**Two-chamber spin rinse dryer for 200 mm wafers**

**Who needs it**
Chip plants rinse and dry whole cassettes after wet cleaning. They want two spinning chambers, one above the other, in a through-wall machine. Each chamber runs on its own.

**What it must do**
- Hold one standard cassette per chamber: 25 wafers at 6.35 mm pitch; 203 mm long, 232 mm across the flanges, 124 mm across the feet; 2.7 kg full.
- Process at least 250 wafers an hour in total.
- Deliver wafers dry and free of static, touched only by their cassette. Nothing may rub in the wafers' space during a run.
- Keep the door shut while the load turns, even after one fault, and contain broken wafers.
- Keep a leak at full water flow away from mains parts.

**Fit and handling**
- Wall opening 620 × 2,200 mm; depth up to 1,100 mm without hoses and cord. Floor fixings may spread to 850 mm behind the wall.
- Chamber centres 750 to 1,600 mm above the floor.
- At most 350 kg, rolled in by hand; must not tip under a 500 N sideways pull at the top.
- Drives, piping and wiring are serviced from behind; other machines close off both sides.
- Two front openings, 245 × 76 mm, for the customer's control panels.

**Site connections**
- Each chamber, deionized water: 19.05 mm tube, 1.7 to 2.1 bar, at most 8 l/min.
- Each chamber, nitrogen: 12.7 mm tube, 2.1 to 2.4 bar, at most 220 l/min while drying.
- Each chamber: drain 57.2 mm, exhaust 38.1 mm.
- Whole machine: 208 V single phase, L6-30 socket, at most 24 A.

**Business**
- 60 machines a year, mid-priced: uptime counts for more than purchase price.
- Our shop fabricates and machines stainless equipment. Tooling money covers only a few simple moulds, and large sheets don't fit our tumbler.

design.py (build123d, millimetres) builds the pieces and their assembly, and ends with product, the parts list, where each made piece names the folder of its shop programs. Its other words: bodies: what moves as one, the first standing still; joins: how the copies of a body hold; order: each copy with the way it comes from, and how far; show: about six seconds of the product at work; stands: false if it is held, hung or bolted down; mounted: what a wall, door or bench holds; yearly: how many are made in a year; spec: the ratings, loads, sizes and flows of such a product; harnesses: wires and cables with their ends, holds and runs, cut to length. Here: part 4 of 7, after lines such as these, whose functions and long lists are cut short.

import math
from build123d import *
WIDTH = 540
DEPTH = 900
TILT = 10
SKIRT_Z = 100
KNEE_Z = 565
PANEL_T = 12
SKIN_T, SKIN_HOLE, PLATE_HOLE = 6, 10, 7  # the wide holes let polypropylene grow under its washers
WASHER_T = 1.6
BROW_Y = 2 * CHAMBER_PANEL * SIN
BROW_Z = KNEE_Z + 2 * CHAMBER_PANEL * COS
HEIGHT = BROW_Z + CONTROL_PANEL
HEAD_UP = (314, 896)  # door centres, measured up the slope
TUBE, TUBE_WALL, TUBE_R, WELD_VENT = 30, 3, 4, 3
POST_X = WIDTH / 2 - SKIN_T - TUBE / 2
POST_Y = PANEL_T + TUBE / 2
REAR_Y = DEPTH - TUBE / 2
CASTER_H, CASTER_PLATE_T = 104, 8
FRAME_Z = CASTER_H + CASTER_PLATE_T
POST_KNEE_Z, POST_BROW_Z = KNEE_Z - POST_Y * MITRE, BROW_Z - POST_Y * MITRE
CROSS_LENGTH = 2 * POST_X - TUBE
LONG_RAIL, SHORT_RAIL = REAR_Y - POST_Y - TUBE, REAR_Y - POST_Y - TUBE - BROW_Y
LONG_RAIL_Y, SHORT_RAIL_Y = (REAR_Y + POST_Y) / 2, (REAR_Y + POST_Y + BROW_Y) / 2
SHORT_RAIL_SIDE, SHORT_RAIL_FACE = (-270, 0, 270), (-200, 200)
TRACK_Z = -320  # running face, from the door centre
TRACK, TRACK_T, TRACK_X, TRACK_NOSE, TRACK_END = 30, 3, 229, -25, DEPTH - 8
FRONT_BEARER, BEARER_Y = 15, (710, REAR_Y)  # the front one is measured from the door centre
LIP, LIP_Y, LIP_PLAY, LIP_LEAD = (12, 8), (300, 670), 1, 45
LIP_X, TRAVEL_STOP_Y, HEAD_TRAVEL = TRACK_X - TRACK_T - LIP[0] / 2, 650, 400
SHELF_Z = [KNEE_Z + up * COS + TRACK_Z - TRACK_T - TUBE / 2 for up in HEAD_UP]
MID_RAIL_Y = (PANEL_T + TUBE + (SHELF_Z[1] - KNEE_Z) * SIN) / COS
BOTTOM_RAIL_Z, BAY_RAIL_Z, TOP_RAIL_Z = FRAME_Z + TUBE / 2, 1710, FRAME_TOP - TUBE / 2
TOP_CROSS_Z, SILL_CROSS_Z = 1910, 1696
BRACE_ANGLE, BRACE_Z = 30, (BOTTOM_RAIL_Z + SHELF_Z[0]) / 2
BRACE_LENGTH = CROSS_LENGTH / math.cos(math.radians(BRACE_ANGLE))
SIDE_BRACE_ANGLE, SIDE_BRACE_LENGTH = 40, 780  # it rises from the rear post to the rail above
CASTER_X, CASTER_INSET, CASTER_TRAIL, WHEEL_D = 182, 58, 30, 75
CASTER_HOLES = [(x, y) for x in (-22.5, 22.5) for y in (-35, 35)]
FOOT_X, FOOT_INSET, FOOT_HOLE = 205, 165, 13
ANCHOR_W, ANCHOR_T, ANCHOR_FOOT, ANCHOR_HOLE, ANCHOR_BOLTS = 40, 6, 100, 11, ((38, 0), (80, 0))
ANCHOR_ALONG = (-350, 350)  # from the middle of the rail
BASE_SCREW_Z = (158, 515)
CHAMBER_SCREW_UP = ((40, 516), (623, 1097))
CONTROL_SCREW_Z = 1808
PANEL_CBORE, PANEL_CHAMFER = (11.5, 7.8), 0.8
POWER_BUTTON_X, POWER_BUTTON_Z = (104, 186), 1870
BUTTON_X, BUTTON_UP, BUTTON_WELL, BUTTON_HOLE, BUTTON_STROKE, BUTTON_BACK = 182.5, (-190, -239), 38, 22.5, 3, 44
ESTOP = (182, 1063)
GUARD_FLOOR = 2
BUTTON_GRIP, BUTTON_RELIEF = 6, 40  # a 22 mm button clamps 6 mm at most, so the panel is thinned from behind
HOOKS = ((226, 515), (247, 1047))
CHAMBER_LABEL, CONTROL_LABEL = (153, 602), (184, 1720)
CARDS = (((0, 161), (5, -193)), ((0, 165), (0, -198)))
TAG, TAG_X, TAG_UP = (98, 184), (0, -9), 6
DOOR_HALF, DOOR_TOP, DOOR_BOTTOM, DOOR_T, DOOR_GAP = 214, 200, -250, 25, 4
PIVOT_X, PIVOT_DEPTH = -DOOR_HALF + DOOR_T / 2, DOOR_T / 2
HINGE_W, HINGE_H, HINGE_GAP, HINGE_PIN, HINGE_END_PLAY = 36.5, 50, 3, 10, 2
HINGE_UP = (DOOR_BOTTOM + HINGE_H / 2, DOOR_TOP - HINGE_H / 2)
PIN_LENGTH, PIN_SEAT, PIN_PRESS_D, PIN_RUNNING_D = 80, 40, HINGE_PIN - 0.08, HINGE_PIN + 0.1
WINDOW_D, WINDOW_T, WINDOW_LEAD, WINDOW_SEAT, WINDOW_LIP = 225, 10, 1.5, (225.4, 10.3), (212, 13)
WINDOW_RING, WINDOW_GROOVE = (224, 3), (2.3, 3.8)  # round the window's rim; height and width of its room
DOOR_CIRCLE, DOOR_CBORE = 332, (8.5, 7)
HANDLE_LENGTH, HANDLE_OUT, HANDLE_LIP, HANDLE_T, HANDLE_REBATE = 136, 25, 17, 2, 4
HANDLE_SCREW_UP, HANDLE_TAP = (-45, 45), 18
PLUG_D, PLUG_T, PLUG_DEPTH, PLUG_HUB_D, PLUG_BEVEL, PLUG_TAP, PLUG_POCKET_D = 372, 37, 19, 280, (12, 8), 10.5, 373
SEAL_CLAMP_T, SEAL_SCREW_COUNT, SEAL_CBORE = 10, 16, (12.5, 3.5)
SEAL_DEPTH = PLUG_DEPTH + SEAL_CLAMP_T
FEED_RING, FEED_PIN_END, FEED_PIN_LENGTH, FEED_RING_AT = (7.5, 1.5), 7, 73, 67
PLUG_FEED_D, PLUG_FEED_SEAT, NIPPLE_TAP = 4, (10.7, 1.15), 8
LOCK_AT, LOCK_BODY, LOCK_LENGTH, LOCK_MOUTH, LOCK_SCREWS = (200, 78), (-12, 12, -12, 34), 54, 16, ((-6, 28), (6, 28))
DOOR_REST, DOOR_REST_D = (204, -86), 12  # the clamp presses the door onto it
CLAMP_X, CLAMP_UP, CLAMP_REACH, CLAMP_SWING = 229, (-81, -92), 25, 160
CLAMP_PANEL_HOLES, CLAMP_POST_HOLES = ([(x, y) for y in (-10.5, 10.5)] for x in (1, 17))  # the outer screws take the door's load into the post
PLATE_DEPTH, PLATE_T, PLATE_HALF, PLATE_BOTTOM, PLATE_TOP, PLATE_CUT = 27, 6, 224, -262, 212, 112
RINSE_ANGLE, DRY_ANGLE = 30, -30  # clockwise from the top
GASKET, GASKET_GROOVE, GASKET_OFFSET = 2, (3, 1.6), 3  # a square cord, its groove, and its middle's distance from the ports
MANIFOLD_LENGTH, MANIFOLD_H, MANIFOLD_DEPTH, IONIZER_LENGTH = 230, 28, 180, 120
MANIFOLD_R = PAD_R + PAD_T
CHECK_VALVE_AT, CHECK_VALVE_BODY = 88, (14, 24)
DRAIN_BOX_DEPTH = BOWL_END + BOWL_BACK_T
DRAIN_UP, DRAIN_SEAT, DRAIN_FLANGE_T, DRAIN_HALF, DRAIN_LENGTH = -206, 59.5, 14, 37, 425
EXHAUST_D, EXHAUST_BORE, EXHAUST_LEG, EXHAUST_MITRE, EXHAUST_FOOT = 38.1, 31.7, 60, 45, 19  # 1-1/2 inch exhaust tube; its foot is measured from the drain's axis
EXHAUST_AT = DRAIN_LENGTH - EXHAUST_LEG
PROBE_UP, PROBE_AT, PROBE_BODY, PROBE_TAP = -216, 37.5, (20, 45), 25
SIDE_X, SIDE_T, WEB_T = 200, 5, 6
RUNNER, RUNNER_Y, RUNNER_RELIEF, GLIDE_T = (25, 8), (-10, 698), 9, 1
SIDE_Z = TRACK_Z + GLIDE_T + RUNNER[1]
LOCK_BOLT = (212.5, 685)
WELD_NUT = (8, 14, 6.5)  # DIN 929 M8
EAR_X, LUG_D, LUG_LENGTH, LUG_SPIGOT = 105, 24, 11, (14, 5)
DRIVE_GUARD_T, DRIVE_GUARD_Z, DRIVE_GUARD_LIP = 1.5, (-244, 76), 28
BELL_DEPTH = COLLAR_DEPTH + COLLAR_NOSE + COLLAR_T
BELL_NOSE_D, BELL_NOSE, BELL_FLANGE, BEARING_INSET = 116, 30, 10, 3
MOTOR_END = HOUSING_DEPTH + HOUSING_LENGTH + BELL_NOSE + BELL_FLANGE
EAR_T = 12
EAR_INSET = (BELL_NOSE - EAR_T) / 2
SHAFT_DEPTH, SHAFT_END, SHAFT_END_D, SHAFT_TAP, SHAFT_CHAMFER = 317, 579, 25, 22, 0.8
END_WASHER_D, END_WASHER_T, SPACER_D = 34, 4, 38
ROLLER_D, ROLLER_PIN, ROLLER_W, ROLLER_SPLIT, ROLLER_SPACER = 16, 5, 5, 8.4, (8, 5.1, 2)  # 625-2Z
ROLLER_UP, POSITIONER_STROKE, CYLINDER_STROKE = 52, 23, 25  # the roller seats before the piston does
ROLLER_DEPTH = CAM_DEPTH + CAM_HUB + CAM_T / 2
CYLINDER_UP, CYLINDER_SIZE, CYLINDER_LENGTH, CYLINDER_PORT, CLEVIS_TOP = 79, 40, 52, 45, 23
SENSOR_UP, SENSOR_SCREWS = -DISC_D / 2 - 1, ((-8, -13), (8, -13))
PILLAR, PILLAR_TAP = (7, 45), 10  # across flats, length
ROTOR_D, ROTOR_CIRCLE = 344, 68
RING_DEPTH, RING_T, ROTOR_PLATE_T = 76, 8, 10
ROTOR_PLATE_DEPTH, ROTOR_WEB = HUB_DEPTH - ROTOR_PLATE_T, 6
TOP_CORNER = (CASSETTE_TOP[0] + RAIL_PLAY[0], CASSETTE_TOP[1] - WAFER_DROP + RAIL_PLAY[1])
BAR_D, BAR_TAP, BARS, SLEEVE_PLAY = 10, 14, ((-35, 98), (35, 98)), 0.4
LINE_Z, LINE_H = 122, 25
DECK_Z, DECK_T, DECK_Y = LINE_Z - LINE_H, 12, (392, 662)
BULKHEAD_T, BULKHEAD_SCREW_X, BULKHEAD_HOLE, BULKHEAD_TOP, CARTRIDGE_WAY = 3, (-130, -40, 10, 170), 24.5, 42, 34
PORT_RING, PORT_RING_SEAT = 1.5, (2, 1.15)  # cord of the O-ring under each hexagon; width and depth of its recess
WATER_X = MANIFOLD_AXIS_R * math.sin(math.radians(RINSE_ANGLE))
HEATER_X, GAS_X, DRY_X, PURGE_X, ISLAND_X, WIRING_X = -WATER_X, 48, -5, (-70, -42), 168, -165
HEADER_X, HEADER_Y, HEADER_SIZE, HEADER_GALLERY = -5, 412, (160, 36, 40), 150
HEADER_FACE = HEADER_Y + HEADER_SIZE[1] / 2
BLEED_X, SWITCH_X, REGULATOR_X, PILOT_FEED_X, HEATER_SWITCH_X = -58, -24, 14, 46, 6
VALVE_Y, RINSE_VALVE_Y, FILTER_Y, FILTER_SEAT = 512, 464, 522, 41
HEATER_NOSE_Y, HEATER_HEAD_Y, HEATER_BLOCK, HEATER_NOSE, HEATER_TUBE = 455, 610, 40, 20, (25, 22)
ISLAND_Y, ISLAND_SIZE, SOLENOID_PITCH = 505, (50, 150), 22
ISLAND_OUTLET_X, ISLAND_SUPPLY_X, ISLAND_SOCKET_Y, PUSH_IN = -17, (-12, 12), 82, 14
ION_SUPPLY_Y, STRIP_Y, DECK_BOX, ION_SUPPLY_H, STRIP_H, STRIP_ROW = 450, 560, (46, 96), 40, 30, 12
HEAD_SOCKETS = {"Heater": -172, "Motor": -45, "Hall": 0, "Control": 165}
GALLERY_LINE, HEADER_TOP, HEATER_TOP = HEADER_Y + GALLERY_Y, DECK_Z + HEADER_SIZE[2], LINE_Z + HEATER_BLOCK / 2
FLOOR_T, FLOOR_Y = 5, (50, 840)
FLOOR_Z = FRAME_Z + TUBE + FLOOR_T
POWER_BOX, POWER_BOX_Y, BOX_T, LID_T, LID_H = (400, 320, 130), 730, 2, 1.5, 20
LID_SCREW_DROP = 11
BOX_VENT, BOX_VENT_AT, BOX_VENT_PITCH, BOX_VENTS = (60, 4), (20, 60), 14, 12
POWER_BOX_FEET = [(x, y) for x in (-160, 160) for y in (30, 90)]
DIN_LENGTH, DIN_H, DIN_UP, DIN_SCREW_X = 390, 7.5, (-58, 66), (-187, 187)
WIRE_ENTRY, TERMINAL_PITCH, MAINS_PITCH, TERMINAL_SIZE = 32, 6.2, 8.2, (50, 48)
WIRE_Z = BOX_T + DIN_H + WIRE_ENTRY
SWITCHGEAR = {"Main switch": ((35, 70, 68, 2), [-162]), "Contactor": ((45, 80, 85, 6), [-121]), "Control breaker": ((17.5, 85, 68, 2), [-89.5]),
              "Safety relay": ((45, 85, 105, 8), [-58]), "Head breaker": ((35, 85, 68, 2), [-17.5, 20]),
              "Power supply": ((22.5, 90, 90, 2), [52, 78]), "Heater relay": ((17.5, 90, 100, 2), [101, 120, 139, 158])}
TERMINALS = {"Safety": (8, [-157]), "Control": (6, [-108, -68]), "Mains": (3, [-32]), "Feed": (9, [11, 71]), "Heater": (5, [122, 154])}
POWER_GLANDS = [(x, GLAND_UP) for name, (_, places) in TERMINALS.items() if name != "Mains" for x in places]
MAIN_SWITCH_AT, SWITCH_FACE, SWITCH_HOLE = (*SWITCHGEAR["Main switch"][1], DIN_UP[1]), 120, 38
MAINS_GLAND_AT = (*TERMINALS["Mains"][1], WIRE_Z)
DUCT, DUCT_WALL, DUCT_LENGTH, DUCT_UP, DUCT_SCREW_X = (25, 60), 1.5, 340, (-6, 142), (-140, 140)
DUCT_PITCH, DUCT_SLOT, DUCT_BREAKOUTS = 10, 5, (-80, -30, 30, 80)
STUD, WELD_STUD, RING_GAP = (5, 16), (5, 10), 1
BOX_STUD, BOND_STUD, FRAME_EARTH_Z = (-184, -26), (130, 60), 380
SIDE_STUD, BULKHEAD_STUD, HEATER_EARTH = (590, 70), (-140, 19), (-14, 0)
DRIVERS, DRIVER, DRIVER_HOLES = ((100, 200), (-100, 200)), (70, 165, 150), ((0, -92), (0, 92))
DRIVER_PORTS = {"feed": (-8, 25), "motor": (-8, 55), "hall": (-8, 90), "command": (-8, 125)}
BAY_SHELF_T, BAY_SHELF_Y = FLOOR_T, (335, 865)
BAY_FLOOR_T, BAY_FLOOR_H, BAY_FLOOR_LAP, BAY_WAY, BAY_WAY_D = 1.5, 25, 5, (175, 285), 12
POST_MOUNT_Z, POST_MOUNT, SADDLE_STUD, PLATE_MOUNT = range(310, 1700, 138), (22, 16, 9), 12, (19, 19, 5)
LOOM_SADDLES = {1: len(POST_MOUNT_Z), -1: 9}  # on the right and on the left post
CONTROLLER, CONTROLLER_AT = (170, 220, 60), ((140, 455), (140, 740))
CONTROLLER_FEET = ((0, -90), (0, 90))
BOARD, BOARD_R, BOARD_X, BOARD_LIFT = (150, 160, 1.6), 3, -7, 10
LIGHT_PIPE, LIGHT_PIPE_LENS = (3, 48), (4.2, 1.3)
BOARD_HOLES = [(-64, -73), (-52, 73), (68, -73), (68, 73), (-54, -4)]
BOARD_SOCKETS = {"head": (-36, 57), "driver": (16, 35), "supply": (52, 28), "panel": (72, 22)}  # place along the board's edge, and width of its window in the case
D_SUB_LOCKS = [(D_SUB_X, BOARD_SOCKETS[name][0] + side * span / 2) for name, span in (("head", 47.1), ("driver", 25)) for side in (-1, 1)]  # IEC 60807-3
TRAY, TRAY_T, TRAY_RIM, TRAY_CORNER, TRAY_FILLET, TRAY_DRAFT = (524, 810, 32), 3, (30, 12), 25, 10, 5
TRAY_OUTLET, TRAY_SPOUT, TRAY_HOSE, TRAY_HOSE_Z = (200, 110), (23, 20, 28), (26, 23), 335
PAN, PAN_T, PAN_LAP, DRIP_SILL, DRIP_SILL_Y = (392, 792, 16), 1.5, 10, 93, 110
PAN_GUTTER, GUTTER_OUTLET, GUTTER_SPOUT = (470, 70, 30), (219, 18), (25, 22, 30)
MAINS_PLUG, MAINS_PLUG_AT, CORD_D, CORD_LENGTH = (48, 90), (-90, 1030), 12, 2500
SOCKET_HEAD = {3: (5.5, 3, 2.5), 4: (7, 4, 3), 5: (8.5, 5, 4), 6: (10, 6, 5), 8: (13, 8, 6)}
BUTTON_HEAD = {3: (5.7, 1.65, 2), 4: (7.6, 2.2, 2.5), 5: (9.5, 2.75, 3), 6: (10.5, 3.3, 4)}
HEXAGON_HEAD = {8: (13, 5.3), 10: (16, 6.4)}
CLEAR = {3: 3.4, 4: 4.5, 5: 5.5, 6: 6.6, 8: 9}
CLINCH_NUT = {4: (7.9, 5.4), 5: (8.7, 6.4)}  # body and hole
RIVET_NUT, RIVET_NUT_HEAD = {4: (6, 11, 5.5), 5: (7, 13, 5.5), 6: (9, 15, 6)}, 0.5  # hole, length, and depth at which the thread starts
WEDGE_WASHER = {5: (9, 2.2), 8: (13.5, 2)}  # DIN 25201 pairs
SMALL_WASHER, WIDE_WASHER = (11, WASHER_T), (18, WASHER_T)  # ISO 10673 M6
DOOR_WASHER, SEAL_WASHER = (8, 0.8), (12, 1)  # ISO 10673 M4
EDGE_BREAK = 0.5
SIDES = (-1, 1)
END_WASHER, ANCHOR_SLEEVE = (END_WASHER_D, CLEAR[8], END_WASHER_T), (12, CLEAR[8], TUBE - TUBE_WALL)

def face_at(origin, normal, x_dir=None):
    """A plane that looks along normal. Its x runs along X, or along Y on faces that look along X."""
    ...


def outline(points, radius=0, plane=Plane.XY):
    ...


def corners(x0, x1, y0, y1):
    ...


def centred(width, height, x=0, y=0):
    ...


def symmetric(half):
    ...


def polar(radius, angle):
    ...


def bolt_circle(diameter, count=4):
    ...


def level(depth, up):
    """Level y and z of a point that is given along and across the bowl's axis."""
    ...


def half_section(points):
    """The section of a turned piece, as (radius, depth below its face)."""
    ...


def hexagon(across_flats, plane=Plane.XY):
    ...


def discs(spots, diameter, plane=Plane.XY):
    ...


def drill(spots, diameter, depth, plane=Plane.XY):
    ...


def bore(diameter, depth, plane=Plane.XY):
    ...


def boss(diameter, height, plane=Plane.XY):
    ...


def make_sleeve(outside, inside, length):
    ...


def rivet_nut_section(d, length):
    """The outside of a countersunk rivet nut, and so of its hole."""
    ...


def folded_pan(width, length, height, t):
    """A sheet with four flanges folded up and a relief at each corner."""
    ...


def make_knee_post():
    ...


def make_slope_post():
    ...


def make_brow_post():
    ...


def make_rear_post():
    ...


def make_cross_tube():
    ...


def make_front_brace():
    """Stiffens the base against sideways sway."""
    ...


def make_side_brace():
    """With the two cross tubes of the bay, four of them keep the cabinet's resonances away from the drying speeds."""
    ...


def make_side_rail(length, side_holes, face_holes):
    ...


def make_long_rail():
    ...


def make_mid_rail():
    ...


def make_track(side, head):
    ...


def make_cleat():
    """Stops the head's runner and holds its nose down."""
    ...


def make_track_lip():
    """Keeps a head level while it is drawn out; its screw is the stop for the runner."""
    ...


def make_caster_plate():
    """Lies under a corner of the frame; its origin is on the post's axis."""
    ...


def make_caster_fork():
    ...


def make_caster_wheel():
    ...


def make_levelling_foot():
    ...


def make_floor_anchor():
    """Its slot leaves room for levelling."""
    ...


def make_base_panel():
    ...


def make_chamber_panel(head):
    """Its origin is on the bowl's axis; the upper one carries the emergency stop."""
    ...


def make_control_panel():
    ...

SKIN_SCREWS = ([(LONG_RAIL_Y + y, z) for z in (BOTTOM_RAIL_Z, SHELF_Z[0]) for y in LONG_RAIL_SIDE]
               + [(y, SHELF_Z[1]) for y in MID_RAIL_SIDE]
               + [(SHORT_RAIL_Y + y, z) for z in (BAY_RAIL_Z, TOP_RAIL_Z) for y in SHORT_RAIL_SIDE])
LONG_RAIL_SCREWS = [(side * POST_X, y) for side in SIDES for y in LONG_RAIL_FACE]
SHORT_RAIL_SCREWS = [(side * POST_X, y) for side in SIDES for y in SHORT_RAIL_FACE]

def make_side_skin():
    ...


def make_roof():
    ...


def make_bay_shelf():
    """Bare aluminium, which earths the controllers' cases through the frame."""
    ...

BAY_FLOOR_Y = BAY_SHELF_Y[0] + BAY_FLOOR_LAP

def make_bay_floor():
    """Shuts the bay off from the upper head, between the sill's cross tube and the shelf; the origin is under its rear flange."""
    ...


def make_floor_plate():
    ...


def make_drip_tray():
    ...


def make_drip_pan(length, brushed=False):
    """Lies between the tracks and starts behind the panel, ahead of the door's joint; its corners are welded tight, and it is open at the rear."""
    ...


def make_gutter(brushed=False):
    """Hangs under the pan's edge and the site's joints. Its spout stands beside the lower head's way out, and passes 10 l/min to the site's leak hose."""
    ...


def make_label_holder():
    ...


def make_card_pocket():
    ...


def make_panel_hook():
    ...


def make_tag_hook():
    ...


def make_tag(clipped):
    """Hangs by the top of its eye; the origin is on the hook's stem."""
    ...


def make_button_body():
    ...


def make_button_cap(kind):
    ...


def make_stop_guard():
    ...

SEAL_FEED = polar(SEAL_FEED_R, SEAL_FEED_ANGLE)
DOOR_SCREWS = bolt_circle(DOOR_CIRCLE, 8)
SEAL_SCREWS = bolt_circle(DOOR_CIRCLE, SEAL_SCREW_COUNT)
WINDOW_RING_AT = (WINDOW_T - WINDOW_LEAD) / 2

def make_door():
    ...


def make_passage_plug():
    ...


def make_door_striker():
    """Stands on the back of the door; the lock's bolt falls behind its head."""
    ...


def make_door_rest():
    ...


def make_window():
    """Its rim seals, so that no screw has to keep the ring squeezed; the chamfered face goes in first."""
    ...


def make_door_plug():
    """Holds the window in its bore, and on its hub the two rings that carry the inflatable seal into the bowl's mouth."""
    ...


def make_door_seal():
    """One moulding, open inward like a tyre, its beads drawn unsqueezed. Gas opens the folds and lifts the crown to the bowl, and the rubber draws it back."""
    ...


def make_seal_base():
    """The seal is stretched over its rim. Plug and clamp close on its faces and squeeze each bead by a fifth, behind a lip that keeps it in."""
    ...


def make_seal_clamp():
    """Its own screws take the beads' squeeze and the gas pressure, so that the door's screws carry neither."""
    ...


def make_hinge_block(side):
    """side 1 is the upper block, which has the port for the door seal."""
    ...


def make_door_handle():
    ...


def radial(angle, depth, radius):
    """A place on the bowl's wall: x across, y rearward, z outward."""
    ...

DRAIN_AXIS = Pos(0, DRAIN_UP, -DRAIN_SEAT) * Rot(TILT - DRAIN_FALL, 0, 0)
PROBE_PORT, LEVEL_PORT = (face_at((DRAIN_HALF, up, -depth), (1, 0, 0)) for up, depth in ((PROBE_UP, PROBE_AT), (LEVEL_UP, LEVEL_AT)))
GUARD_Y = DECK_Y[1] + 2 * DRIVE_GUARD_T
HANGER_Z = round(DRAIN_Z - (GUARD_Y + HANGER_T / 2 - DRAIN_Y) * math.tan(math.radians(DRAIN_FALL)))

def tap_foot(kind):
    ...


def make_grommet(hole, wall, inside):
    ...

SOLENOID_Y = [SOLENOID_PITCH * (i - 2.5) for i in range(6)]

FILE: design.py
def make_solenoid():
    with BuildPart() as solenoid:
        extrude(outline(centred(32, 18), 2), 42)
        extrude(discs([(8, 0)], 5), 44)  # manual override
    return solenoid.part


def make_deck_box(height, ways=0):
    with BuildPart() as box:
        extrude(outline(centred(*DECK_BOX), 3, Plane.XY.offset(-LINE_H)), height)
        if ways:
            drill([(side * STRIP_ROW, TERMINAL_PITCH * (i - (ways - 1) / 2)) for side in SIDES for i in range(ways)], 4, 8, Plane.XY.offset(height - LINE_H))
        tap_foot("box")
    return box.part


# Electrics

RAIL_SCREWS = [(x, up) for up in DIN_UP for x in DIN_SCREW_X]
DUCT_SCREWS = [(x, up) for up in DUCT_UP for x in DUCT_SCREW_X]
STANDOFFS = [(BOARD_X + x, y) for x, y in BOARD_HOLES]


def lid_screws(size):
    width, length, height = size
    return [face_at((side * (width / 2 + LID_T), y, height - LID_SCREW_DROP), (side, 0, 0)) for side in SIDES for y in (-length / 3, length / 3)]


def make_lid(size, holes=()):
    """Its origin is on the floor of the box that it closes."""
    width, length, height = size
    top = Plane.XY.offset(height + LID_T)
    with BuildPart() as lid:
        with Locations(top):
            add(folded_pan(width + 2 * LID_T, length + 2 * LID_T + 1, LID_H, LID_T), rotation=(180, 0, 0))
        for seat in lid_screws(size):
            bore(CLEAR[4], LID_T, seat)
        for spot, diameter in holes:
            drill([spot], diameter, LID_T, top)
    return lid.part


def open_box(size):
    """Its walls end under the bends of the lid."""
    width, length, height = size
    with BuildPart() as box:
        add(folded_pan(width, length, height - LID_T, BOX_T))
        for seat in lid_screws(size):
            bore(CLINCH_NUT[4][1], LID_T + BOX_T, seat)
    return box.part


def make_power_box():
    floor = Plane.XY.offset(BOX_T)
    with BuildPart() as box:
        add(open_box(POWER_BOX))
        drill(POWER_BOX_FEET, CLEAR[5], BOX_T, Plane.XZ.offset(POWER_BOX[1] / 2))
        drill(POWER_GLANDS, 16.2, BOX_T, floor)
        drill([MAINS_GLAND_AT], 25.3, BOX_T, Plane.XZ.offset(POWER_BOX[1] / 2))
        drill(RAIL_SCREWS + DUCT_SCREWS, CLINCH_NUT[4][1], BOX_T, floor)
        drill([BOX_STUD], STUD[0], BOX_T, floor)
        drill([BOND_STUD], STUD[0], BOX_T, Plane.YZ.offset(POWER_BOX[0] / 2))
        with BuildSketch(Plane.YZ):
            with Locations(BOX_VENT_AT), GridLocations(BOX_VENT_PITCH, 0, BOX_VENTS, 1):
                SlotOverall(*BOX_VENT, rotation=90)
        extrude(amount=POWER_BOX[0] / 2, both=True, mode=Mode.SUBTRACT)
    return box.part


def make_controller_case():
    floor = Plane.XY.offset(BOX_T)
    with BuildPart() as case:
        add(open_box(CONTROLLER))
        drill(CONTROLLER_FEET, CLEAR[4], BOX_T, floor)
        drill(STANDOFFS, 4.2, BOX_T, floor)
        for y, width in BOARD_SOCKETS.values():
            extrude(outline(centred(width, 18, y, BOARD_LIFT + 8.5), 2, Plane.YZ.offset(-CONTROLLER[0] / 2)), BOX_T, mode=Mode.SUBTRACT)
    return case.part


def make_controller_board():
    with BuildPart() as board:
        extrude(outline(centred(*BOARD[:2]), BOARD_R), BOARD[2])
        drill(BOARD_HOLES + D_SUB_LOCKS, 3.2, -BOARD[2])
    return board.part


def make_light_pipe():
    with BuildPart() as pipe:
        boss(*LIGHT_PIPE_LENS)
        fillet(pipe.edges().sort_by(Axis.Z)[-1], 1)
        boss(LIGHT_PIPE[0], -LIGHT_PIPE[1])
    return pipe.part


def duct_gap(x):
    """The place of the finger that is broken out for the wires of a unit at x."""
    return DUCT_PITCH * round(x / DUCT_PITCH)


def make_wiring_duct(*rows):
    """A slotted duct with its cover; the rows of units lie below and above it."""
    width, height = DUCT
    with BuildPart() as duct:
        with BuildSketch(Plane.YZ):
            with Locations((0, height / 2)):
                Rectangle(width, height)
                Rectangle(width - 2 * DUCT_WALL, height - 2 * DUCT_WALL, mode=Mode.SUBTRACT)
        extrude(amount=DUCT_LENGTH / 2, both=True)
        for side, units in zip((1, -1), rows):
            with BuildSketch(Plane.XZ):
                with Locations((0, height / 2 + 2)), GridLocations(DUCT_PITCH, 0, DUCT_LENGTH // DUCT_PITCH, 1):
                    Rectangle(DUCT_SLOT, height - 16)
                with Locations(*[(duct_gap(x), height / 2 + 2) for _, places in units.values() for x in places]):
                    Rectangle(DUCT_PITCH + DUCT_SLOT, height - 16)
            extrude(amount=side * width, mode=Mode.SUBTRACT)
        drill([(x, 0) for x in DUCT_SCREW_X], CLEAR[4], -DUCT_WALL)
        drill([(x, 0) for x in DUCT_SCREW_X], 10, DUCT_WALL, Plane.XY.offset(height))
    return duct.part


def make_tie_mount(size, stud=0):
    """A saddle for a bundle that runs along Y, with a tunnel for the cable tie."""
    width, length, height = size
    with BuildPart() as mount:
        extrude(outline(centred(width, length), 2), height)
        extrude(outline(centred(6, 2, 0, height - 2.5), plane=Plane.YZ), width, both=True, mode=Mode.SUBTRACT)
        if stud:
            boss(stud, -SADDLE_STUD)
    return mount.part


def make_din_rail():
    """Top-hat rail 35 x 7.5 to EN 60715."""
    with BuildPart() as rail:
        hat = symmetric([(13.5, 0), (13.5, DIN_H - 1), (17.5, DIN_H - 1), (17.5, DIN_H), (12.5, DIN_H), (12.5, 1)])
        extrude(outline(hat, plane=Plane.YZ), DIN_LENGTH / 2, both=True)
        drill([(x, 0) for x in DIN_SCREW_X], CLEAR[4], -1)
    return rail.part


def make_rail_unit(width, height, depth, clamps):
    """A device whose claws grip the top-hat rail; wires enter from above and below, under a screw on each shoulder."""
    shoulder, places = max(depth - 18, WIRE_ENTRY + 10), [width * ((i + 0.5) / clamps - 0.5) for i in range(clamps)]
    with BuildPart() as unit:
        side = symmetric([(17.5, 0), (17.5, -1), (15, -1), (15, -4), (height / 2, -4), (height / 2, shoulder), (height / 2 - 14, shoulder), (height / 2 - 14, depth)])
        extrude(outline(side, plane=Plane.YZ), width / 2, both=True)
        drill([(x, end * (height / 2 - 6)) for x in places for end in SIDES], 4, 4, Plane.XY.offset(shoulder))
        for end in SIDES:
            drill([(x, 0) for x in places], 4.4, 9, face_at((0, end * height / 2, WIRE_ENTRY), (0, end, 0)))
    return unit.part


def make_switchgear(name):
    """A breaker has its toggle in front, the contactor its plunger, the others their cooling slots."""
    width, height, depth, clamps = SWITCHGEAR[name][0]
    front = Plane.XY.offset(depth)
    with BuildPart() as unit:
        add(make_rail_unit(width, height, depth, clamps))
        if name.endswith("breaker"):
            extrude(outline([(-7, depth), (7, depth), (13, depth + 9), (9, depth + 12)], plane=Plane.YZ), width / 2 - 3, both=True)
        elif name == "Contactor":
            extrude(outline(centred(22, 12), 1, front), -3, mode=Mode.SUBTRACT)
            extrude(outline(centred(12, 6), plane=front), -3)
        else:
            with BuildSketch(front):
                with GridLocations(0, 7, 1, 6):
                    Rectangle(width - 6, 3)
            extrude(amount=-4, mode=Mode.SUBTRACT)
    return unit.part


def terminal_pitch(name):
    return MAINS_PITCH if name == "Mains" else TERMINAL_PITCH


def terminal_size(name):
    ways = TERMINALS[name][0]
    return ways * terminal_pitch(name), *TERMINAL_SIZE, ways


def make_main_switch():
    """Sits on the rail; its neck brings the knob out through a hole in the lid."""
    face = Plane.XY.offset(SWITCH_FACE)
    with BuildPart() as body:
        add(make_rail_unit(*SWITCHGEAR["Main switch"][0]))
        boss(22, SWITCH_FACE)
        boss(SWITCH_HOLE + 4, -4, face)
        revolve(face * half_section([(0, 0), (4, 0), (4, 11), (6, 11), (6, 14), (0, 14)]), mode=Mode.SUBTRACT)
        extrude(discs([(-7, 14.5), (14.5, -7)], 4, face), 7)
    return body.part


def make_main_switch_knob():
    with BuildPart() as knob:
        revolve(half_section([(0, -9), (13, -9), (13, -0.1), (3.95, -0.1), (3.95, 11.1), (5.9, 11.1), (5.9, 13.9), (0, 13.9)]))
        extrude(outline(corners(-5, 5, -13, 18), 3, Plane.XY.offset(1)), 20)
    return knob.part

def make_motor_driver():
    with BuildPart() as driver:
        extrude(outline(centred(DRIVER[0], 200), 4), 3)
        extrude(outline(centred(*DRIVER[:2]), 2), DRIVER[2])
        with BuildSketch(Plane.XY.offset(3)):
            with Locations((28, 0)), GridLocations(0, 12, 1, 13):
                Rectangle(20, 8)
        extrude(amount=DRIVER[2], mode=Mode.SUBTRACT)
        for port in DRIVER_PORTS.values():
            extrude(outline(centred(31, 13, *port), plane=Plane.XZ.offset(-DRIVER[1] / 2)), -2)
        drill(DRIVER_HOLES, CLEAR[5], -3)
    return driver.part


def make_mains_plug():
    """Locking plug to NEMA L6-30P; its origin is where the cord enters."""
    radius, length = MAINS_PLUG[0] / 2, MAINS_PLUG[1]
    with BuildPart() as plug:
        revolve(half_section([(0, 0), (12, 0), (17, 22), (radius, 30), (radius, length - 2), (radius - 2, length), (0, length)]))
        for angle, blade in ((0, 23), (120, 20), (240, 20)):
            revolve(Rot(0, 0, angle) * half_section(corners(11.8, 13.6, length, length + blade)), revolution_arc=45)
    return plug.part


def make_gland(size):
    flats, dome, height = {12: (15, 16.7, 22), 16: (19, 21.2, 25), 25: (29, 32, 32)}[size]
    with BuildPart() as gland:
        boss(dome, height - 5.5, Plane.XY.offset(5.5))
        fillet(gland.edges().sort_by(Axis.Z)[-1], 3)
        boss(size, 13.5, Plane.XY.offset(-8))
        extrude(hexagon(flats), 3.5)
        Hole(0.3 * size)
    return gland.part


# Standard parts

def make_socket_screw(d, length):
    head, height, key = SOCKET_HEAD[d]
    with BuildPart() as screw:
        boss(head, height)
        chamfer(screw.edges().sort_by(Axis.Z)[-1], d / 10)
        boss(d, -length)
        extrude(hexagon(key, Plane.XY.offset(height)), -0.55 * height, mode=Mode.SUBTRACT)
    return screw.part


def make_hexagon_bolt(d, length):
    flats, height = HEXAGON_HEAD[d]
    with BuildPart() as bolt:
        extrude(hexagon(flats), height)
        boss(d, -length)
    return bolt.part


def make_button_screw(d, length):
    head, height, key = BUTTON_HEAD[d]
    with BuildPart() as screw:
        boss(head, height)
        fillet(screw.edges().sort_by(Axis.Z)[-1], 0.8 * height)
        boss(d, -length)
        extrude(hexagon(key, Plane.XY.offset(height)), -0.6 * height, mode=Mode.SUBTRACT)
    return screw.part


def make_washer_screw(screw, washer):
    """A screw with its captive washer; the origin is under the washer."""
    with BuildPart() as unit:
        boss(*washer)
        with Locations((0, 0, washer[1])):
            add(screw)
    return unit.part


def make_locking_bolt(length):
    return make_washer_screw(make_socket_screw(8, length), WEDGE_WASHER[8])


def make_bar_screw():
    return make_washer_screw(make_button_screw(5, 16), WEDGE_WASHER[5])


def make_panel_screw():
    return make_washer_screw(make_socket_screw(6, 20), SMALL_WASHER)


def make_skin_screw():
    return make_washer_screw(make_button_screw(6, 20), WIDE_WASHER)


def make_door_screw():
    return make_washer_screw(make_socket_screw(4, 45), DOOR_WASHER)


def make_seal_screw():
    return make_washer_screw(make_button_screw(4, 30), SEAL_WASHER)


def make_countersunk_screw(d, length):
    with BuildPart() as screw:
        revolve(half_section([(0, 0), (1.12 * d, 0), (d / 2, 0.62 * d), (d / 2, length), (0, length)]))
        extrude(hexagon(BUTTON_HEAD[d][2]), -0.4 * d, mode=Mode.SUBTRACT)
    return screw.part


def make_clinch_nut(d):
    body, shank = CLINCH_NUT[d]
    with BuildPart() as nut:
        boss(body, 2)
        boss(shank, -0.9)
        Hole(d / 2)
    return nut.part


def make_rivet_nut(d):
    outside, length, plain = RIVET_NUT[d]
    with BuildPart() as nut:
        revolve(rivet_nut_section(d, length))
        bore(outside - 1.4, plain)
        bore(d, length)
    return nut.part


def make_nut(d, flats, height):
    with BuildPart() as nut:
        extrude(hexagon(flats), height)
        bore(d, -height)
    return nut.part


def make_pin(d, length):
    with BuildPart() as pin:
        boss(d, length)
        chamfer(pin.edges().filter_by(GeomType.CIRCLE), min(d / 10, length / 15))
    return pin.part


def make_o_ring(inside, cord):
    with BuildPart() as ring:
        Torus((inside + cord) / 2, cord / 2)
    return ring.part


# Places

TO_REAR, TO_FRONT, FLIP, SIDEWAYS = Rot(-90, 0, 0), Rot(90, 0, 0), Rot(0, 180, 0), Plane.YZ.location
SLOPE = Pos(0, 0, KNEE_Z) * Rot(90 - TILT, 0, 0)
BROW = Pos(0, BROW_Y, 0) * TO_FRONT
HEADS = [SLOPE * Pos(0, up) for up in HEAD_UP]
LEVELS = [Pos(head.position) for head in HEADS]
CLAMPS = [head * Pos(CLAMP_X, up) for head, up in zip(HEADS, CLAMP_UP)]
POWER = Plane((0, POWER_BOX_Y, FLOOR_Z + POWER_BOX[1] / 2), (-1, 0, 0), (0, 1, 0)).location
BAY_SHELF_Z = BAY_RAIL_Z + TUBE / 2 + BAY_SHELF_T
BAY_FLOOR_Z = BAY_RAIL_Z + TUBE / 2 - BAY_FLOOR_H
CONTROLLERS = [Pos(x, y, BAY_SHELF_Z) for x, y in CONTROLLER_AT]
CASTERS = [Pos(side * CASTER_X, y, CASTER_H) * Rot(0, 0, 90 - 90 * side) for y in (POST_Y + CASTER_INSET, REAR_Y - CASTER_INSET) for side in SIDES]
WHEELS = [caster * Pos(0, -CASTER_TRAIL, WHEEL_D / 2 - CASTER_H) * Rot(0, 90, 0) for caster in CASTERS]
FEET = [Pos(side * FOOT_X, y) for y in (POST_Y + FOOT_INSET, REAR_Y - FOOT_INSET) for side in SIDES]
ANCHORS = [Pos(side * (POST_X + TUBE / 2), LONG_RAIL_Y + y) * Rot(0, 0, 90 - 90 * side) for side in SIDES for y in ANCHOR_ALONG]
START_BUTTONS = [HEADS[0] * Pos(BUTTON_X, BUTTON_UP[0], -PLATE_DEPTH), HEADS[1] * Pos(BUTTON_X, BUTTON_UP[1], -PLATE_DEPTH), BROW * Pos(POWER_BUTTON_X[1], POWER_BUTTON_Z)]
STOP_BUTTONS = [HEADS[0] * Pos(BUTTON_X, BUTTON_UP[1], -PLATE_DEPTH), HEADS[1] * Pos(BUTTON_X, BUTTON_UP[0], -PLATE_DEPTH), BROW * Pos(POWER_BUTTON_X[0], POWER_BUTTON_Z)]
EMERGENCY = SLOPE * Pos(*ESTOP, GUARD_FLOOR)
MAIN_SWITCH = POWER * Pos(*MAIN_SWITCH_AT, BOX_T + DIN_H + SWITCH_FACE)
FRAME_EARTH = Pos(-POST_X, DEPTH - TUBE, FRAME_EARTH_Z) * TO_FRONT
BULKHEAD_Y = DECK_Y[1] + BULKHEAD_T
SEAL_SWITCH = Pos(ISLAND_X + ISLAND_OUTLET_X, ISLAND_Y + SOLENOID_Y[0], LINE_Z)
TRAY_Z = SHELF_Z[0] - TUBE / 2
TRAY_DRAIN = Pos(0, LONG_RAIL_Y) * Pos(*TRAY_OUTLET, TRAY_Z - TRAY[2] + TRAY_T)
HOSE_MOUNT = Pos(POST_X - TUBE / 2, REAR_Y, TRAY_HOSE_Z) * Rot(0, -90, 0)
PAN_Z = SHELF_Z[1] + TUBE / 2
GUTTER_SEAT = Pos(0, DEPTH + PAN_GUTTER[1] / 2, PAN_Z - PAN_GUTTER[2])
CORD_END = Pos(*MAINS_PLUG_AT, MAINS_PLUG[0] / 2)
DRAINS = [head * Pos(0, 0, -DRAIN_BOX_DEPTH) * DRAIN_AXIS for head in HEADS]
EXHAUSTS = [drain * Pos(0, EXHAUST_FOOT + EXHAUST_LEG, -EXHAUST_AT) for drain in DRAINS]


def at(x, up, depth):
    return Pos(x, up, -depth)


def axial(depth):
    return Pos(0, 0, -depth)


def on_bowl(x, up, depth):
    return (x, *level(depth, up))


def in_line(x, y, z=0):
    return Pos(x, y, LINE_Z + z)


def outward(side):
    return Rot(0, 90 * side, 0)


def rail_pair(y, z, lie):
    return [Pos(side * POST_X, y, z) * Rot(0, 0, 90 - 90 * side) * lie for side in SIDES]


def switchgear(name):
    return copies(make_switchgear(name), [POWER * Pos(x, DIN_UP[1], BOX_T + DIN_H) for x in SWITCHGEAR[name][1]])


def terminals(name):
    return copies(make_rail_unit(*terminal_size(name)), [POWER * Pos(x, DIN_UP[0], BOX_T + DIN_H) for x in TERMINALS[name][1]])


def on_bulkhead(name):
    return in_line(HEAD_SOCKETS[name], BULKHEAD_Y) * TO_REAR


def on_levels(*places):
    return [origin * place for origin in LEVELS for place in places]


def pattern(frames, spots, z=0, turn=Location()):
    return [frame * Pos(x, y, z) * turn for frame in frames for x, y in spots]


def copies(piece, frames, *places):
    return [frame * place * piece for frame in frames for place in places or [Location()]]


if __name__ == "__main__":
    spray_bars = [radial(angle, MANIFOLD_DEPTH, MANIFOLD_R) for angle in (RINSE_ANGLE, DRY_ANGLE)]
    ionizer = radial(0, MANIFOLD_DEPTH, MANIFOLD_R)
    in_groove = axial(GASKET_GROOVE[1])
    drain = axial(DRAIN_BOX_DEPTH)
    bells = [axial(BELL_DEPTH), axial(MOTOR_END) * FLIP]
    mounts = [BELL_DEPTH, MOTOR_END - BELL_NOSE]
    cylinder = at(0, CYLINDER_UP, ROLLER_DEPTH) * TO_REAR * Rot(0, 0, 180)
    roller = at(0, ROLLER_UP, ROLLER_DEPTH + ROLLER_W / 2)
    sensor = at(0, SENSOR_UP, MOTOR_END + WEB_T)
    cam_cover = axial(MOTOR_END + WEB_T + PILLAR[1] + DRIVE_GUARD_T)
    rail_corners = [(*TOP_CORNER, 0), (-TOP_CORNER[0], TOP_CORNER[1], 90)]
    lock = at(*LOCK_AT, PLATE_DEPTH + PLATE_T)
    runners = [Pos(side * LOCK_BOLT[0], 0) * Rot(0, 90 - 90 * side, 0) for side in SIDES]
    lips = [origin * Pos(side * LIP_X, 0, SIDE_Z + LIP_PLAY + LIP[1]) for origin in LEVELS for side in SIDES]
    main_valves = [in_line(WATER_X, RINSE_VALVE_Y), in_line(DRY_X, VALVE_Y)]
    purge_valves = [in_line(x, VALVE_Y) for x in PURGE_X]
    header_top = Pos(0, GALLERY_LINE, HEADER_TOP)
    manifold_ports = [head * bar * Pos(0, MANIFOLD_LENGTH / 2, MANIFOLD_H / 2) * TO_REAR for head in HEADS for bar in spray_bars]
    check_ports = [head * spray_bars[0] * Pos(0, CHECK_VALVE_AT, MANIFOLD_H) for head in HEADS]
    probe_ports = [head * drain * at(DRAIN_HALF, PROBE_UP, PROBE_AT) * outward(1) for head in HEADS]
    level_ports = [head * drain * LEVEL_PORT.location for head in HEADS]
    header_ports = on_levels(*[in_line(x, HEADER_FACE) * TO_REAR for x in (DRY_X, GAS_X)])
    heater_ports = on_levels(in_line(HEATER_X, HEATER_NOSE_Y - HEATER_NOSE / 2) * TO_FRONT, in_line(HEATER_X + HEATER_BLOCK / 2, HEATER_HEAD_Y) * outward(1))
    gallery_ports = on_levels(in_line(HEADER_X + HEADER_SIZE[0] / 2, GALLERY_LINE) * outward(1))
    purge_ports = on_levels(*[in_line(x, HEADER_FACE) * TO_REAR for x in PURGE_X], *[header_top * Pos(x, 0) for x in (PILOT_FEED_X, BLEED_X)])
    switch_ports = on_levels(Pos(HEATER_X + HEATER_SWITCH_X, HEATER_HEAD_Y, HEATER_TOP), header_top * Pos(SWITCH_X, 0))
    regulator_ports = on_levels(header_top * Pos(REGULATOR_X, 0))
    cartridge_ports = on_levels(in_line(HEATER_X, HEATER_HEAD_Y + HEATER_BLOCK / 2) * TO_REAR)
    in_recess = axial(-PORT_RING_SEAT[1] / 2)
    hangers = [origin * Pos(0, GUARD_Y, HANGER_Z) * TO_FRONT for origin in LEVELS]
    glands = pattern([POWER], POWER_GLANDS, 0, FLIP)
    mains_gland = POWER * Pos(MAINS_GLAND_AT[0], -POWER_BOX[1] / 2, WIRE_Z) * TO_FRONT
    studs = [(origin * place, t) for origin in LEVELS for place, t in ((Pos(-SIDE_X, *SIDE_STUD) * outward(1), SIDE_T), (in_line(BULKHEAD_STUD[0], DECK_Y[1], BULKHEAD_STUD[1]) * TO_FRONT, BULKHEAD_T))]
    studs += [(POWER * Pos(*BOX_STUD, BOX_T), BOX_T), (POWER * Pos(POWER_BOX[0] / 2, *BOND_STUD) * outward(1), BOX_T)]
    panel_screws = [frame * at(side * POST_X, up, PANEL_CBORE[1]) for frame, ups in ((TO_FRONT, BASE_SCREW_Z), (SLOPE, CHAMBER_SCREW_UP[0]), (SLOPE, CHAMBER_SCREW_UP[1]), (BROW, [CONTROL_SCREW_Z])) for up in ups for side in SIDES]
    skin_screws = [Pos(side * WIDTH / 2, y, z) * outward(side) for side in SIDES for y, z in SKIN_SCREWS]
    roof_screws = pattern([Pos(0, SHORT_RAIL_Y)], SHORT_RAIL_SCREWS, HEIGHT)
    shelf_screws = pattern([Pos(0, SHORT_RAIL_Y)], SHORT_RAIL_SCREWS, BAY_SHELF_Z)
    floor_screws = pattern([Pos(0, LONG_RAIL_Y)], LONG_RAIL_SCREWS, FLOOR_Z)
    tray_screws = pattern([Pos(0, LONG_RAIL_Y)], LONG_RAIL_SCREWS, TRAY_Z - TRAY_T, FLIP)
    end_seats = [head * seat for head in HEADS for seat in (axial(SHAFT_DEPTH - 1 - END_WASHER_T), axial(SHAFT_END + 1 + END_WASHER_T) * FLIP)]
    ear_seats = [head * at(side * EAR_X, 0, depth + EAR_INSET + EAR_T) * FLIP for head in HEADS for depth in mounts for side in SIDES]
    bar_seats = [head * seat for head in HEADS for seat in pattern([axial(RING_DEPTH), axial(ROTOR_PLATE_DEPTH + ROTOR_WEB) * FLIP], BARS)]
    rotor_seats = pattern(HEADS, bolt_circle(ROTOR_CIRCLE), -ROTOR_PLATE_DEPTH)
    runner_seats = pattern(LEVELS, [(side * LOCK_BOLT[0], LOCK_BOLT[1]) for side in SIDES], SIDE_Z)
    lid_seats = [box * seat.location for box, size in zip(CONTROLLERS + [POWER], (CONTROLLER, CONTROLLER, POWER_BOX)) for seat in lid_screws(size)]
    frame_seats = ([screw * axial(PANEL_T - PANEL_CBORE[1]) for screw in panel_screws] + [screw * axial(SKIN_T) for screw in skin_screws + roof_screws]
                   + [screw * axial(FLOOR_T) for screw in shelf_screws + floor_screws] + [screw * axial(TRAY_T) for screw in tray_screws])
    post_mounts = [Pos(side * POST_X, DEPTH, z) * TO_REAR for side, count in LOOM_SADDLES.items() for z in POST_MOUNT_Z[:count]]
    ring_nuts = [button * axial(t) * FLIP for buttons in (START_BUTTONS, STOP_BUTTONS) for button, t in zip(buttons, (PLATE_T, PLATE_T, BUTTON_GRIP))]

    assembly = Compound(children=[
        *copies(make_knee_post(), [Pos(side * POST_X, POST_Y, FRAME_Z) for side in SIDES]),  # Knee post
        *copies(make_slope_post(), [Pos(side * POST_X, POST_Y, POST_KNEE_Z) * Rot(-TILT, 0, 0) for side in SIDES]),  # Slope post
        *copies(make_brow_post(), [Pos(side * POST_X, BROW_Y + POST_Y, POST_BROW_Z) for side in SIDES]),  # Brow post
        *copies(make_rear_post(), [Pos(side * POST_X, REAR_Y, FRAME_Z) for side in SIDES]),  # Rear post
        *copies(make_long_rail(), rail_pair(LONG_RAIL_Y, BOTTOM_RAIL_Z, TO_REAR) + rail_pair(LONG_RAIL_Y, SHELF_Z[0], TO_FRONT)),  # Long rail
        *copies(make_mid_rail(), [Pos(side * POST_X, MID_RAIL_Y, SHELF_Z[1]) * TO_REAR for side in SIDES]),  # Mid rail
        *copies(make_side_rail(SHORT_RAIL, SHORT_RAIL_SIDE, SHORT_RAIL_FACE), rail_pair(SHORT_RAIL_Y, BAY_RAIL_Z, TO_REAR) + rail_pair(SHORT_RAIL_Y, TOP_RAIL_Z, TO_REAR)),  # Short rail
        *copies(make_cross_tube(), [Pos(0, y, BOTTOM_RAIL_Z) for y in (POST_Y, REAR_Y)] + [Pos(0, y, TOP_CROSS_Z) for y in (BROW_Y + POST_Y, REAR_Y)]
                + [Pos(0, y, z) for origin, z in zip(LEVELS, SHELF_Z) for y in (origin.position.Y + FRONT_BEARER, *BEARER_Y)]
                + [Pos(0, BROW_Y + POST_Y, SILL_CROSS_Z), Pos(0, REAR_Y, BAY_RAIL_Z)], Pos(-CROSS_LENGTH / 2, 0) * outward(1)),  # Cross tube
        Pos(0, POST_Y, BRACE_Z) * Rot(0, 90 - BRACE_ANGLE, 0) * Rot(0, 0, 90) * axial(BRACE_LENGTH / 2) * make_front_brace(),  # Front brace-1
        *copies(make_side_brace(), [Pos(side * POST_X, DEPTH - TUBE, z - TUBE / 2 - polar(SIDE_BRACE_LENGTH, SIDE_BRACE_ANGLE)[1]) for z in (SHELF_Z[1], BAY_RAIL_Z) for side in SIDES],
                Rot(0, 0, 180) * Rot(SIDE_BRACE_ANGLE - 90, 0, 0)),  # Side brace
        Pos(0, BAY_FLOOR_Y, BAY_FLOOR_Z) * make_bay_floor(),  # Bay floor-1
        Pos(*BAY_WAY, BAY_FLOOR_Z + BAY_FLOOR_T) * make_grommet(BAY_WAY_D, BAY_FLOOR_T, 8),  # Bay grommet-1
        LEVELS[0] * Pos(-TRACK_X, TRACK_NOSE, TRACK_Z) * make_track(-1, 0),  # Long left track-1
        LEVELS[0] * Pos(TRACK_X, TRACK_NOSE, TRACK_Z) * make_track(1, 0),  # Long right track-1
        LEVELS[1] * Pos(-TRACK_X, TRACK_NOSE, TRACK_Z) * make_track(-1, 1),  # Left track-1
        LEVELS[1] * Pos(TRACK_X, TRACK_NOSE, TRACK_Z) * make_track(1, 1),  # Right track-1
        *copies(make_cleat(), LEVELS, *[Pos(side * (TRACK_X - 14), RUNNER_Y[0], TRACK_Z) * SIDEWAYS for side in SIDES]),  # Cleat
        *copies(make_track_lip(), lips),  # Track lip
        *copies(make_socket_screw(6, 16), lips, Pos(0, TRAVEL_STOP_Y)),  # Stop screw
        Pos(0, DEPTH + PAN_LAP, PAN_Z) * make_drip_pan(PAN[1], brushed=True),  # Drip pan-1
        Pos(0, DRIP_SILL_Y, SHELF_Z[0] + TUBE / 2) * make_drip_pan(DRIP_SILL),  # Drip sill-1
        GUTTER_SEAT * make_gutter(brushed=True),  # Gutter-1
        GUTTER_SEAT * Pos(*GUTTER_OUTLET) * make_sleeve(*GUTTER_SPOUT),  # Gutter spout-1
        *copies(make_caster_plate(), [Pos(side * POST_X, y, FRAME_Z - CASTER_PLATE_T / 2) * Rot(turn, 90 - 90 * side, 0) for y, turn in ((POST_Y, 0), (REAR_Y, 180)) for side in SIDES]),  # Caster plate
        *copies(make_caster_fork(), CASTERS),  # Caster fork
        *copies(make_caster_wheel(), WHEELS),  # Caster wheel
        *copies(make_socket_screw(8, 12), pattern(CASTERS, CASTER_HOLES, -3, FLIP)),  # Caster screw
        *copies(make_levelling_foot(), FEET),  # Levelling foot
        *copies(make_nut(12, 18, 10.8), FEET, Pos(0, 0, CASTER_H) * FLIP, Pos(0, 0, FRAME_Z)),  # Foot nut
        *copies(make_floor_anchor(), ANCHORS),  # Floor anchor
        *copies(make_nut(*WELD_NUT), ANCHORS, Pos(-TUBE, 0, BOTTOM_RAIL_Z) * outward(-1)),  # Anchor nut
        *copies(make_sleeve(*ANCHOR_SLEEVE), ANCHORS, Pos(0, 0, BOTTOM_RAIL_Z) * outward(1)),  # Anchor sleeve
        *copies(make_sleeve(16, 8.4, -WASHER_T), ANCHORS, Pos(ANCHOR_T, 0, BOTTOM_RAIL_Z) * outward(1)),  # Anchor washer
        *copies(make_hexagon_bolt(8, 45), ANCHORS, Pos(ANCHOR_T + WASHER_T, 0, BOTTOM_RAIL_Z) * outward(1)),  # Anchor bolt
        *copies(make_hexagon_bolt(10, ANCHOR_T), pattern(ANCHORS, ANCHOR_BOLTS, ANCHOR_T)),  # Floor bolt
        *copies(make_rivet_nut(6), frame_seats),  # Skin rivet nut
        *copies(make_rivet_nut(5), post_mounts),  # Saddle rivet nut
        *copies(make_rivet_nut(4), pattern(CLAMPS, CLAMP_POST_HOLES, -PANEL_T)),  # Clamp rivet nut

        Pos(0, 0, SKIRT_Z) * TO_FRONT * make_base_panel(),  # Base panel-1
        HEADS[0] * make_chamber_panel(0),  # Lower panel-1
        HEADS[1] * make_chamber_panel(1),  # Upper panel-1
        BROW * Pos(0, BROW_Z) * make_control_panel(),  # Control panel-1
        *copies(make_panel_screw(), panel_screws),  # Panel screw
        *copies(make_side_skin(), [Pos(x, 0) * SIDEWAYS for x in (SKIN_T - WIDTH / 2, WIDTH / 2)]),  # Side skin
        *copies(make_skin_screw(), skin_screws),  # Skin screw
        Pos(0, SHORT_RAIL_Y, HEIGHT) * make_roof(),  # Roof-1
        *copies(make_skin_screw(), roof_screws),  # Roof screw
        Pos(0, SHORT_RAIL_Y, BAY_SHELF_Z) * make_bay_shelf(),  # Bay shelf-1
        *copies(make_button_screw(6, 20), shelf_screws),  # Shelf screw
        Pos(0, LONG_RAIL_Y, FLOOR_Z) * make_floor_plate(),  # Floor plate-1
        *copies(make_button_screw(6, 20), floor_screws),  # Floor screw
        Pos(0, LONG_RAIL_Y, TRAY_Z) * make_drip_tray(),  # Drip tray-1
        *copies(make_skin_screw(), tray_screws),  # Tray screw
        TRAY_DRAIN * make_sleeve(*TRAY_SPOUT),  # Tray spout-1
        *copies(make_label_holder(), [SLOPE * Pos(*CHAMBER_LABEL), BROW * Pos(*CONTROL_LABEL)]),  # Label holder
        *copies(make_panel_hook(), pattern([SLOPE], HOOKS)),  # Panel hook
        *copies(make_card_pocket(), [head * Pos(*spot) for head, spots in zip(HEADS, CARDS) for spot in spots]),  # Card pocket
        *copies(make_tag_hook(), [head * at(x, TAG_UP, PLUG_DEPTH) for head, x in zip(HEADS, TAG_X)]),  # Tag hook
        HEADS[0] * Pos(TAG_X[0], TAG_UP, 2.5) * make_tag(24),  # Lower tag-1
        HEADS[1] * Pos(TAG_X[1], TAG_UP, 2.5) * make_tag(2),  # Upper tag-1

        *copies(make_button_body(), START_BUTTONS[:2]),  # Start switch
        *copies(make_button_cap("plain"), START_BUTTONS[:2]),  # Start button
        START_BUTTONS[2] * make_button_body(),  # Power switch-1
        START_BUTTONS[2] * make_button_cap("plain"),  # Power button-1
        *copies(make_button_body(), STOP_BUTTONS),  # Stop switch
        *copies(make_button_cap("dimpled"), STOP_BUTTONS),  # Stop button
        EMERGENCY * make_button_body(),  # Emergency switch-1
        EMERGENCY * make_button_cap("mushroom"),  # Emergency button-1
        EMERGENCY * axial(GUARD_FLOOR) * make_stop_guard(),  # Emergency guard-1
        *copies(make_nut(22, 27, 6), ring_nuts + [EMERGENCY * axial(BUTTON_GRIP) * FLIP]),  # Ring nut

        *copies(make_door(), HEADS),  # Door
        *copies(make_window(), HEADS, axial(PLUG_DEPTH + WINDOW_T) * FLIP),  # Window
        *copies(make_o_ring(*WINDOW_RING), HEADS, axial(PLUG_DEPTH + WINDOW_RING_AT)),  # Window ring
        *copies(make_o_ring(*FEED_RING), HEADS, *[at(*SEAL_FEED, depth + PLUG_FEED_SEAT[1] / 2) for depth in (PLUG_DEPTH, SEAL_DEPTH)],
                at(PIVOT_X, HINGE_UP[1] + FEED_PIN_END - FEED_RING_AT, PIVOT_DEPTH) * TO_REAR),  # Feed ring
        *copies(make_door_plug(), HEADS, axial(PLUG_DEPTH)),  # Door plug
        *copies(make_door_seal(), HEADS, axial(SEAL_DEPTH)),  # Door seal
        *copies(make_seal_base(), HEADS, axial(SEAL_DEPTH)),  # Seal base
        *copies(make_seal_clamp(), HEADS, axial(PLUG_DEPTH)),  # Seal clamp
        *copies(make_seal_screw(), pattern(HEADS, SEAL_SCREWS, -PLUG_DEPTH - SEAL_CBORE[1])),  # Seal screw

        *copies(make_door_screw(), pattern(HEADS, DOOR_SCREWS, -DOOR_CBORE[1])),  # Door screw
        *copies(make_passage_plug(), HEADS, at(EDGE_BREAK - DOOR_HALF, SEAL_FEED[1], PIVOT_DEPTH) * outward(-1)),  # Passage plug
        *copies(make_door_striker(), HEADS, at(*LOCK_AT, DOOR_T)),  # Door striker
        *copies(make_door_rest(), HEADS, at(*DOOR_REST, PLATE_DEPTH)),  # Door rest
        *copies(make_door_handle(), HEADS, Pos(DOOR_HALF - HANDLE_REBATE, 0)),  # Door handle
        *copies(make_button_screw(4, 16), HEADS, *[at(DOOR_HALF - HANDLE_REBATE + HANDLE_T, up, PIVOT_DEPTH) * outward(1) for up in HANDLE_SCREW_UP]),  # Handle screw
        *copies(make_hinge_block(-1), HEADS, Pos(PIVOT_X, HINGE_UP[0])),  # Lower hinge block
        *copies(make_hinge_block(1), HEADS, Pos(PIVOT_X, HINGE_UP[1])),  # Upper hinge block
        *copies(make_pin(HINGE_PIN, PIN_LENGTH), HEADS, at(PIVOT_X, DOOR_BOTTOM + HINGE_H - PIN_SEAT + 1, PIVOT_DEPTH) * TO_REAR),  # Hinge pin
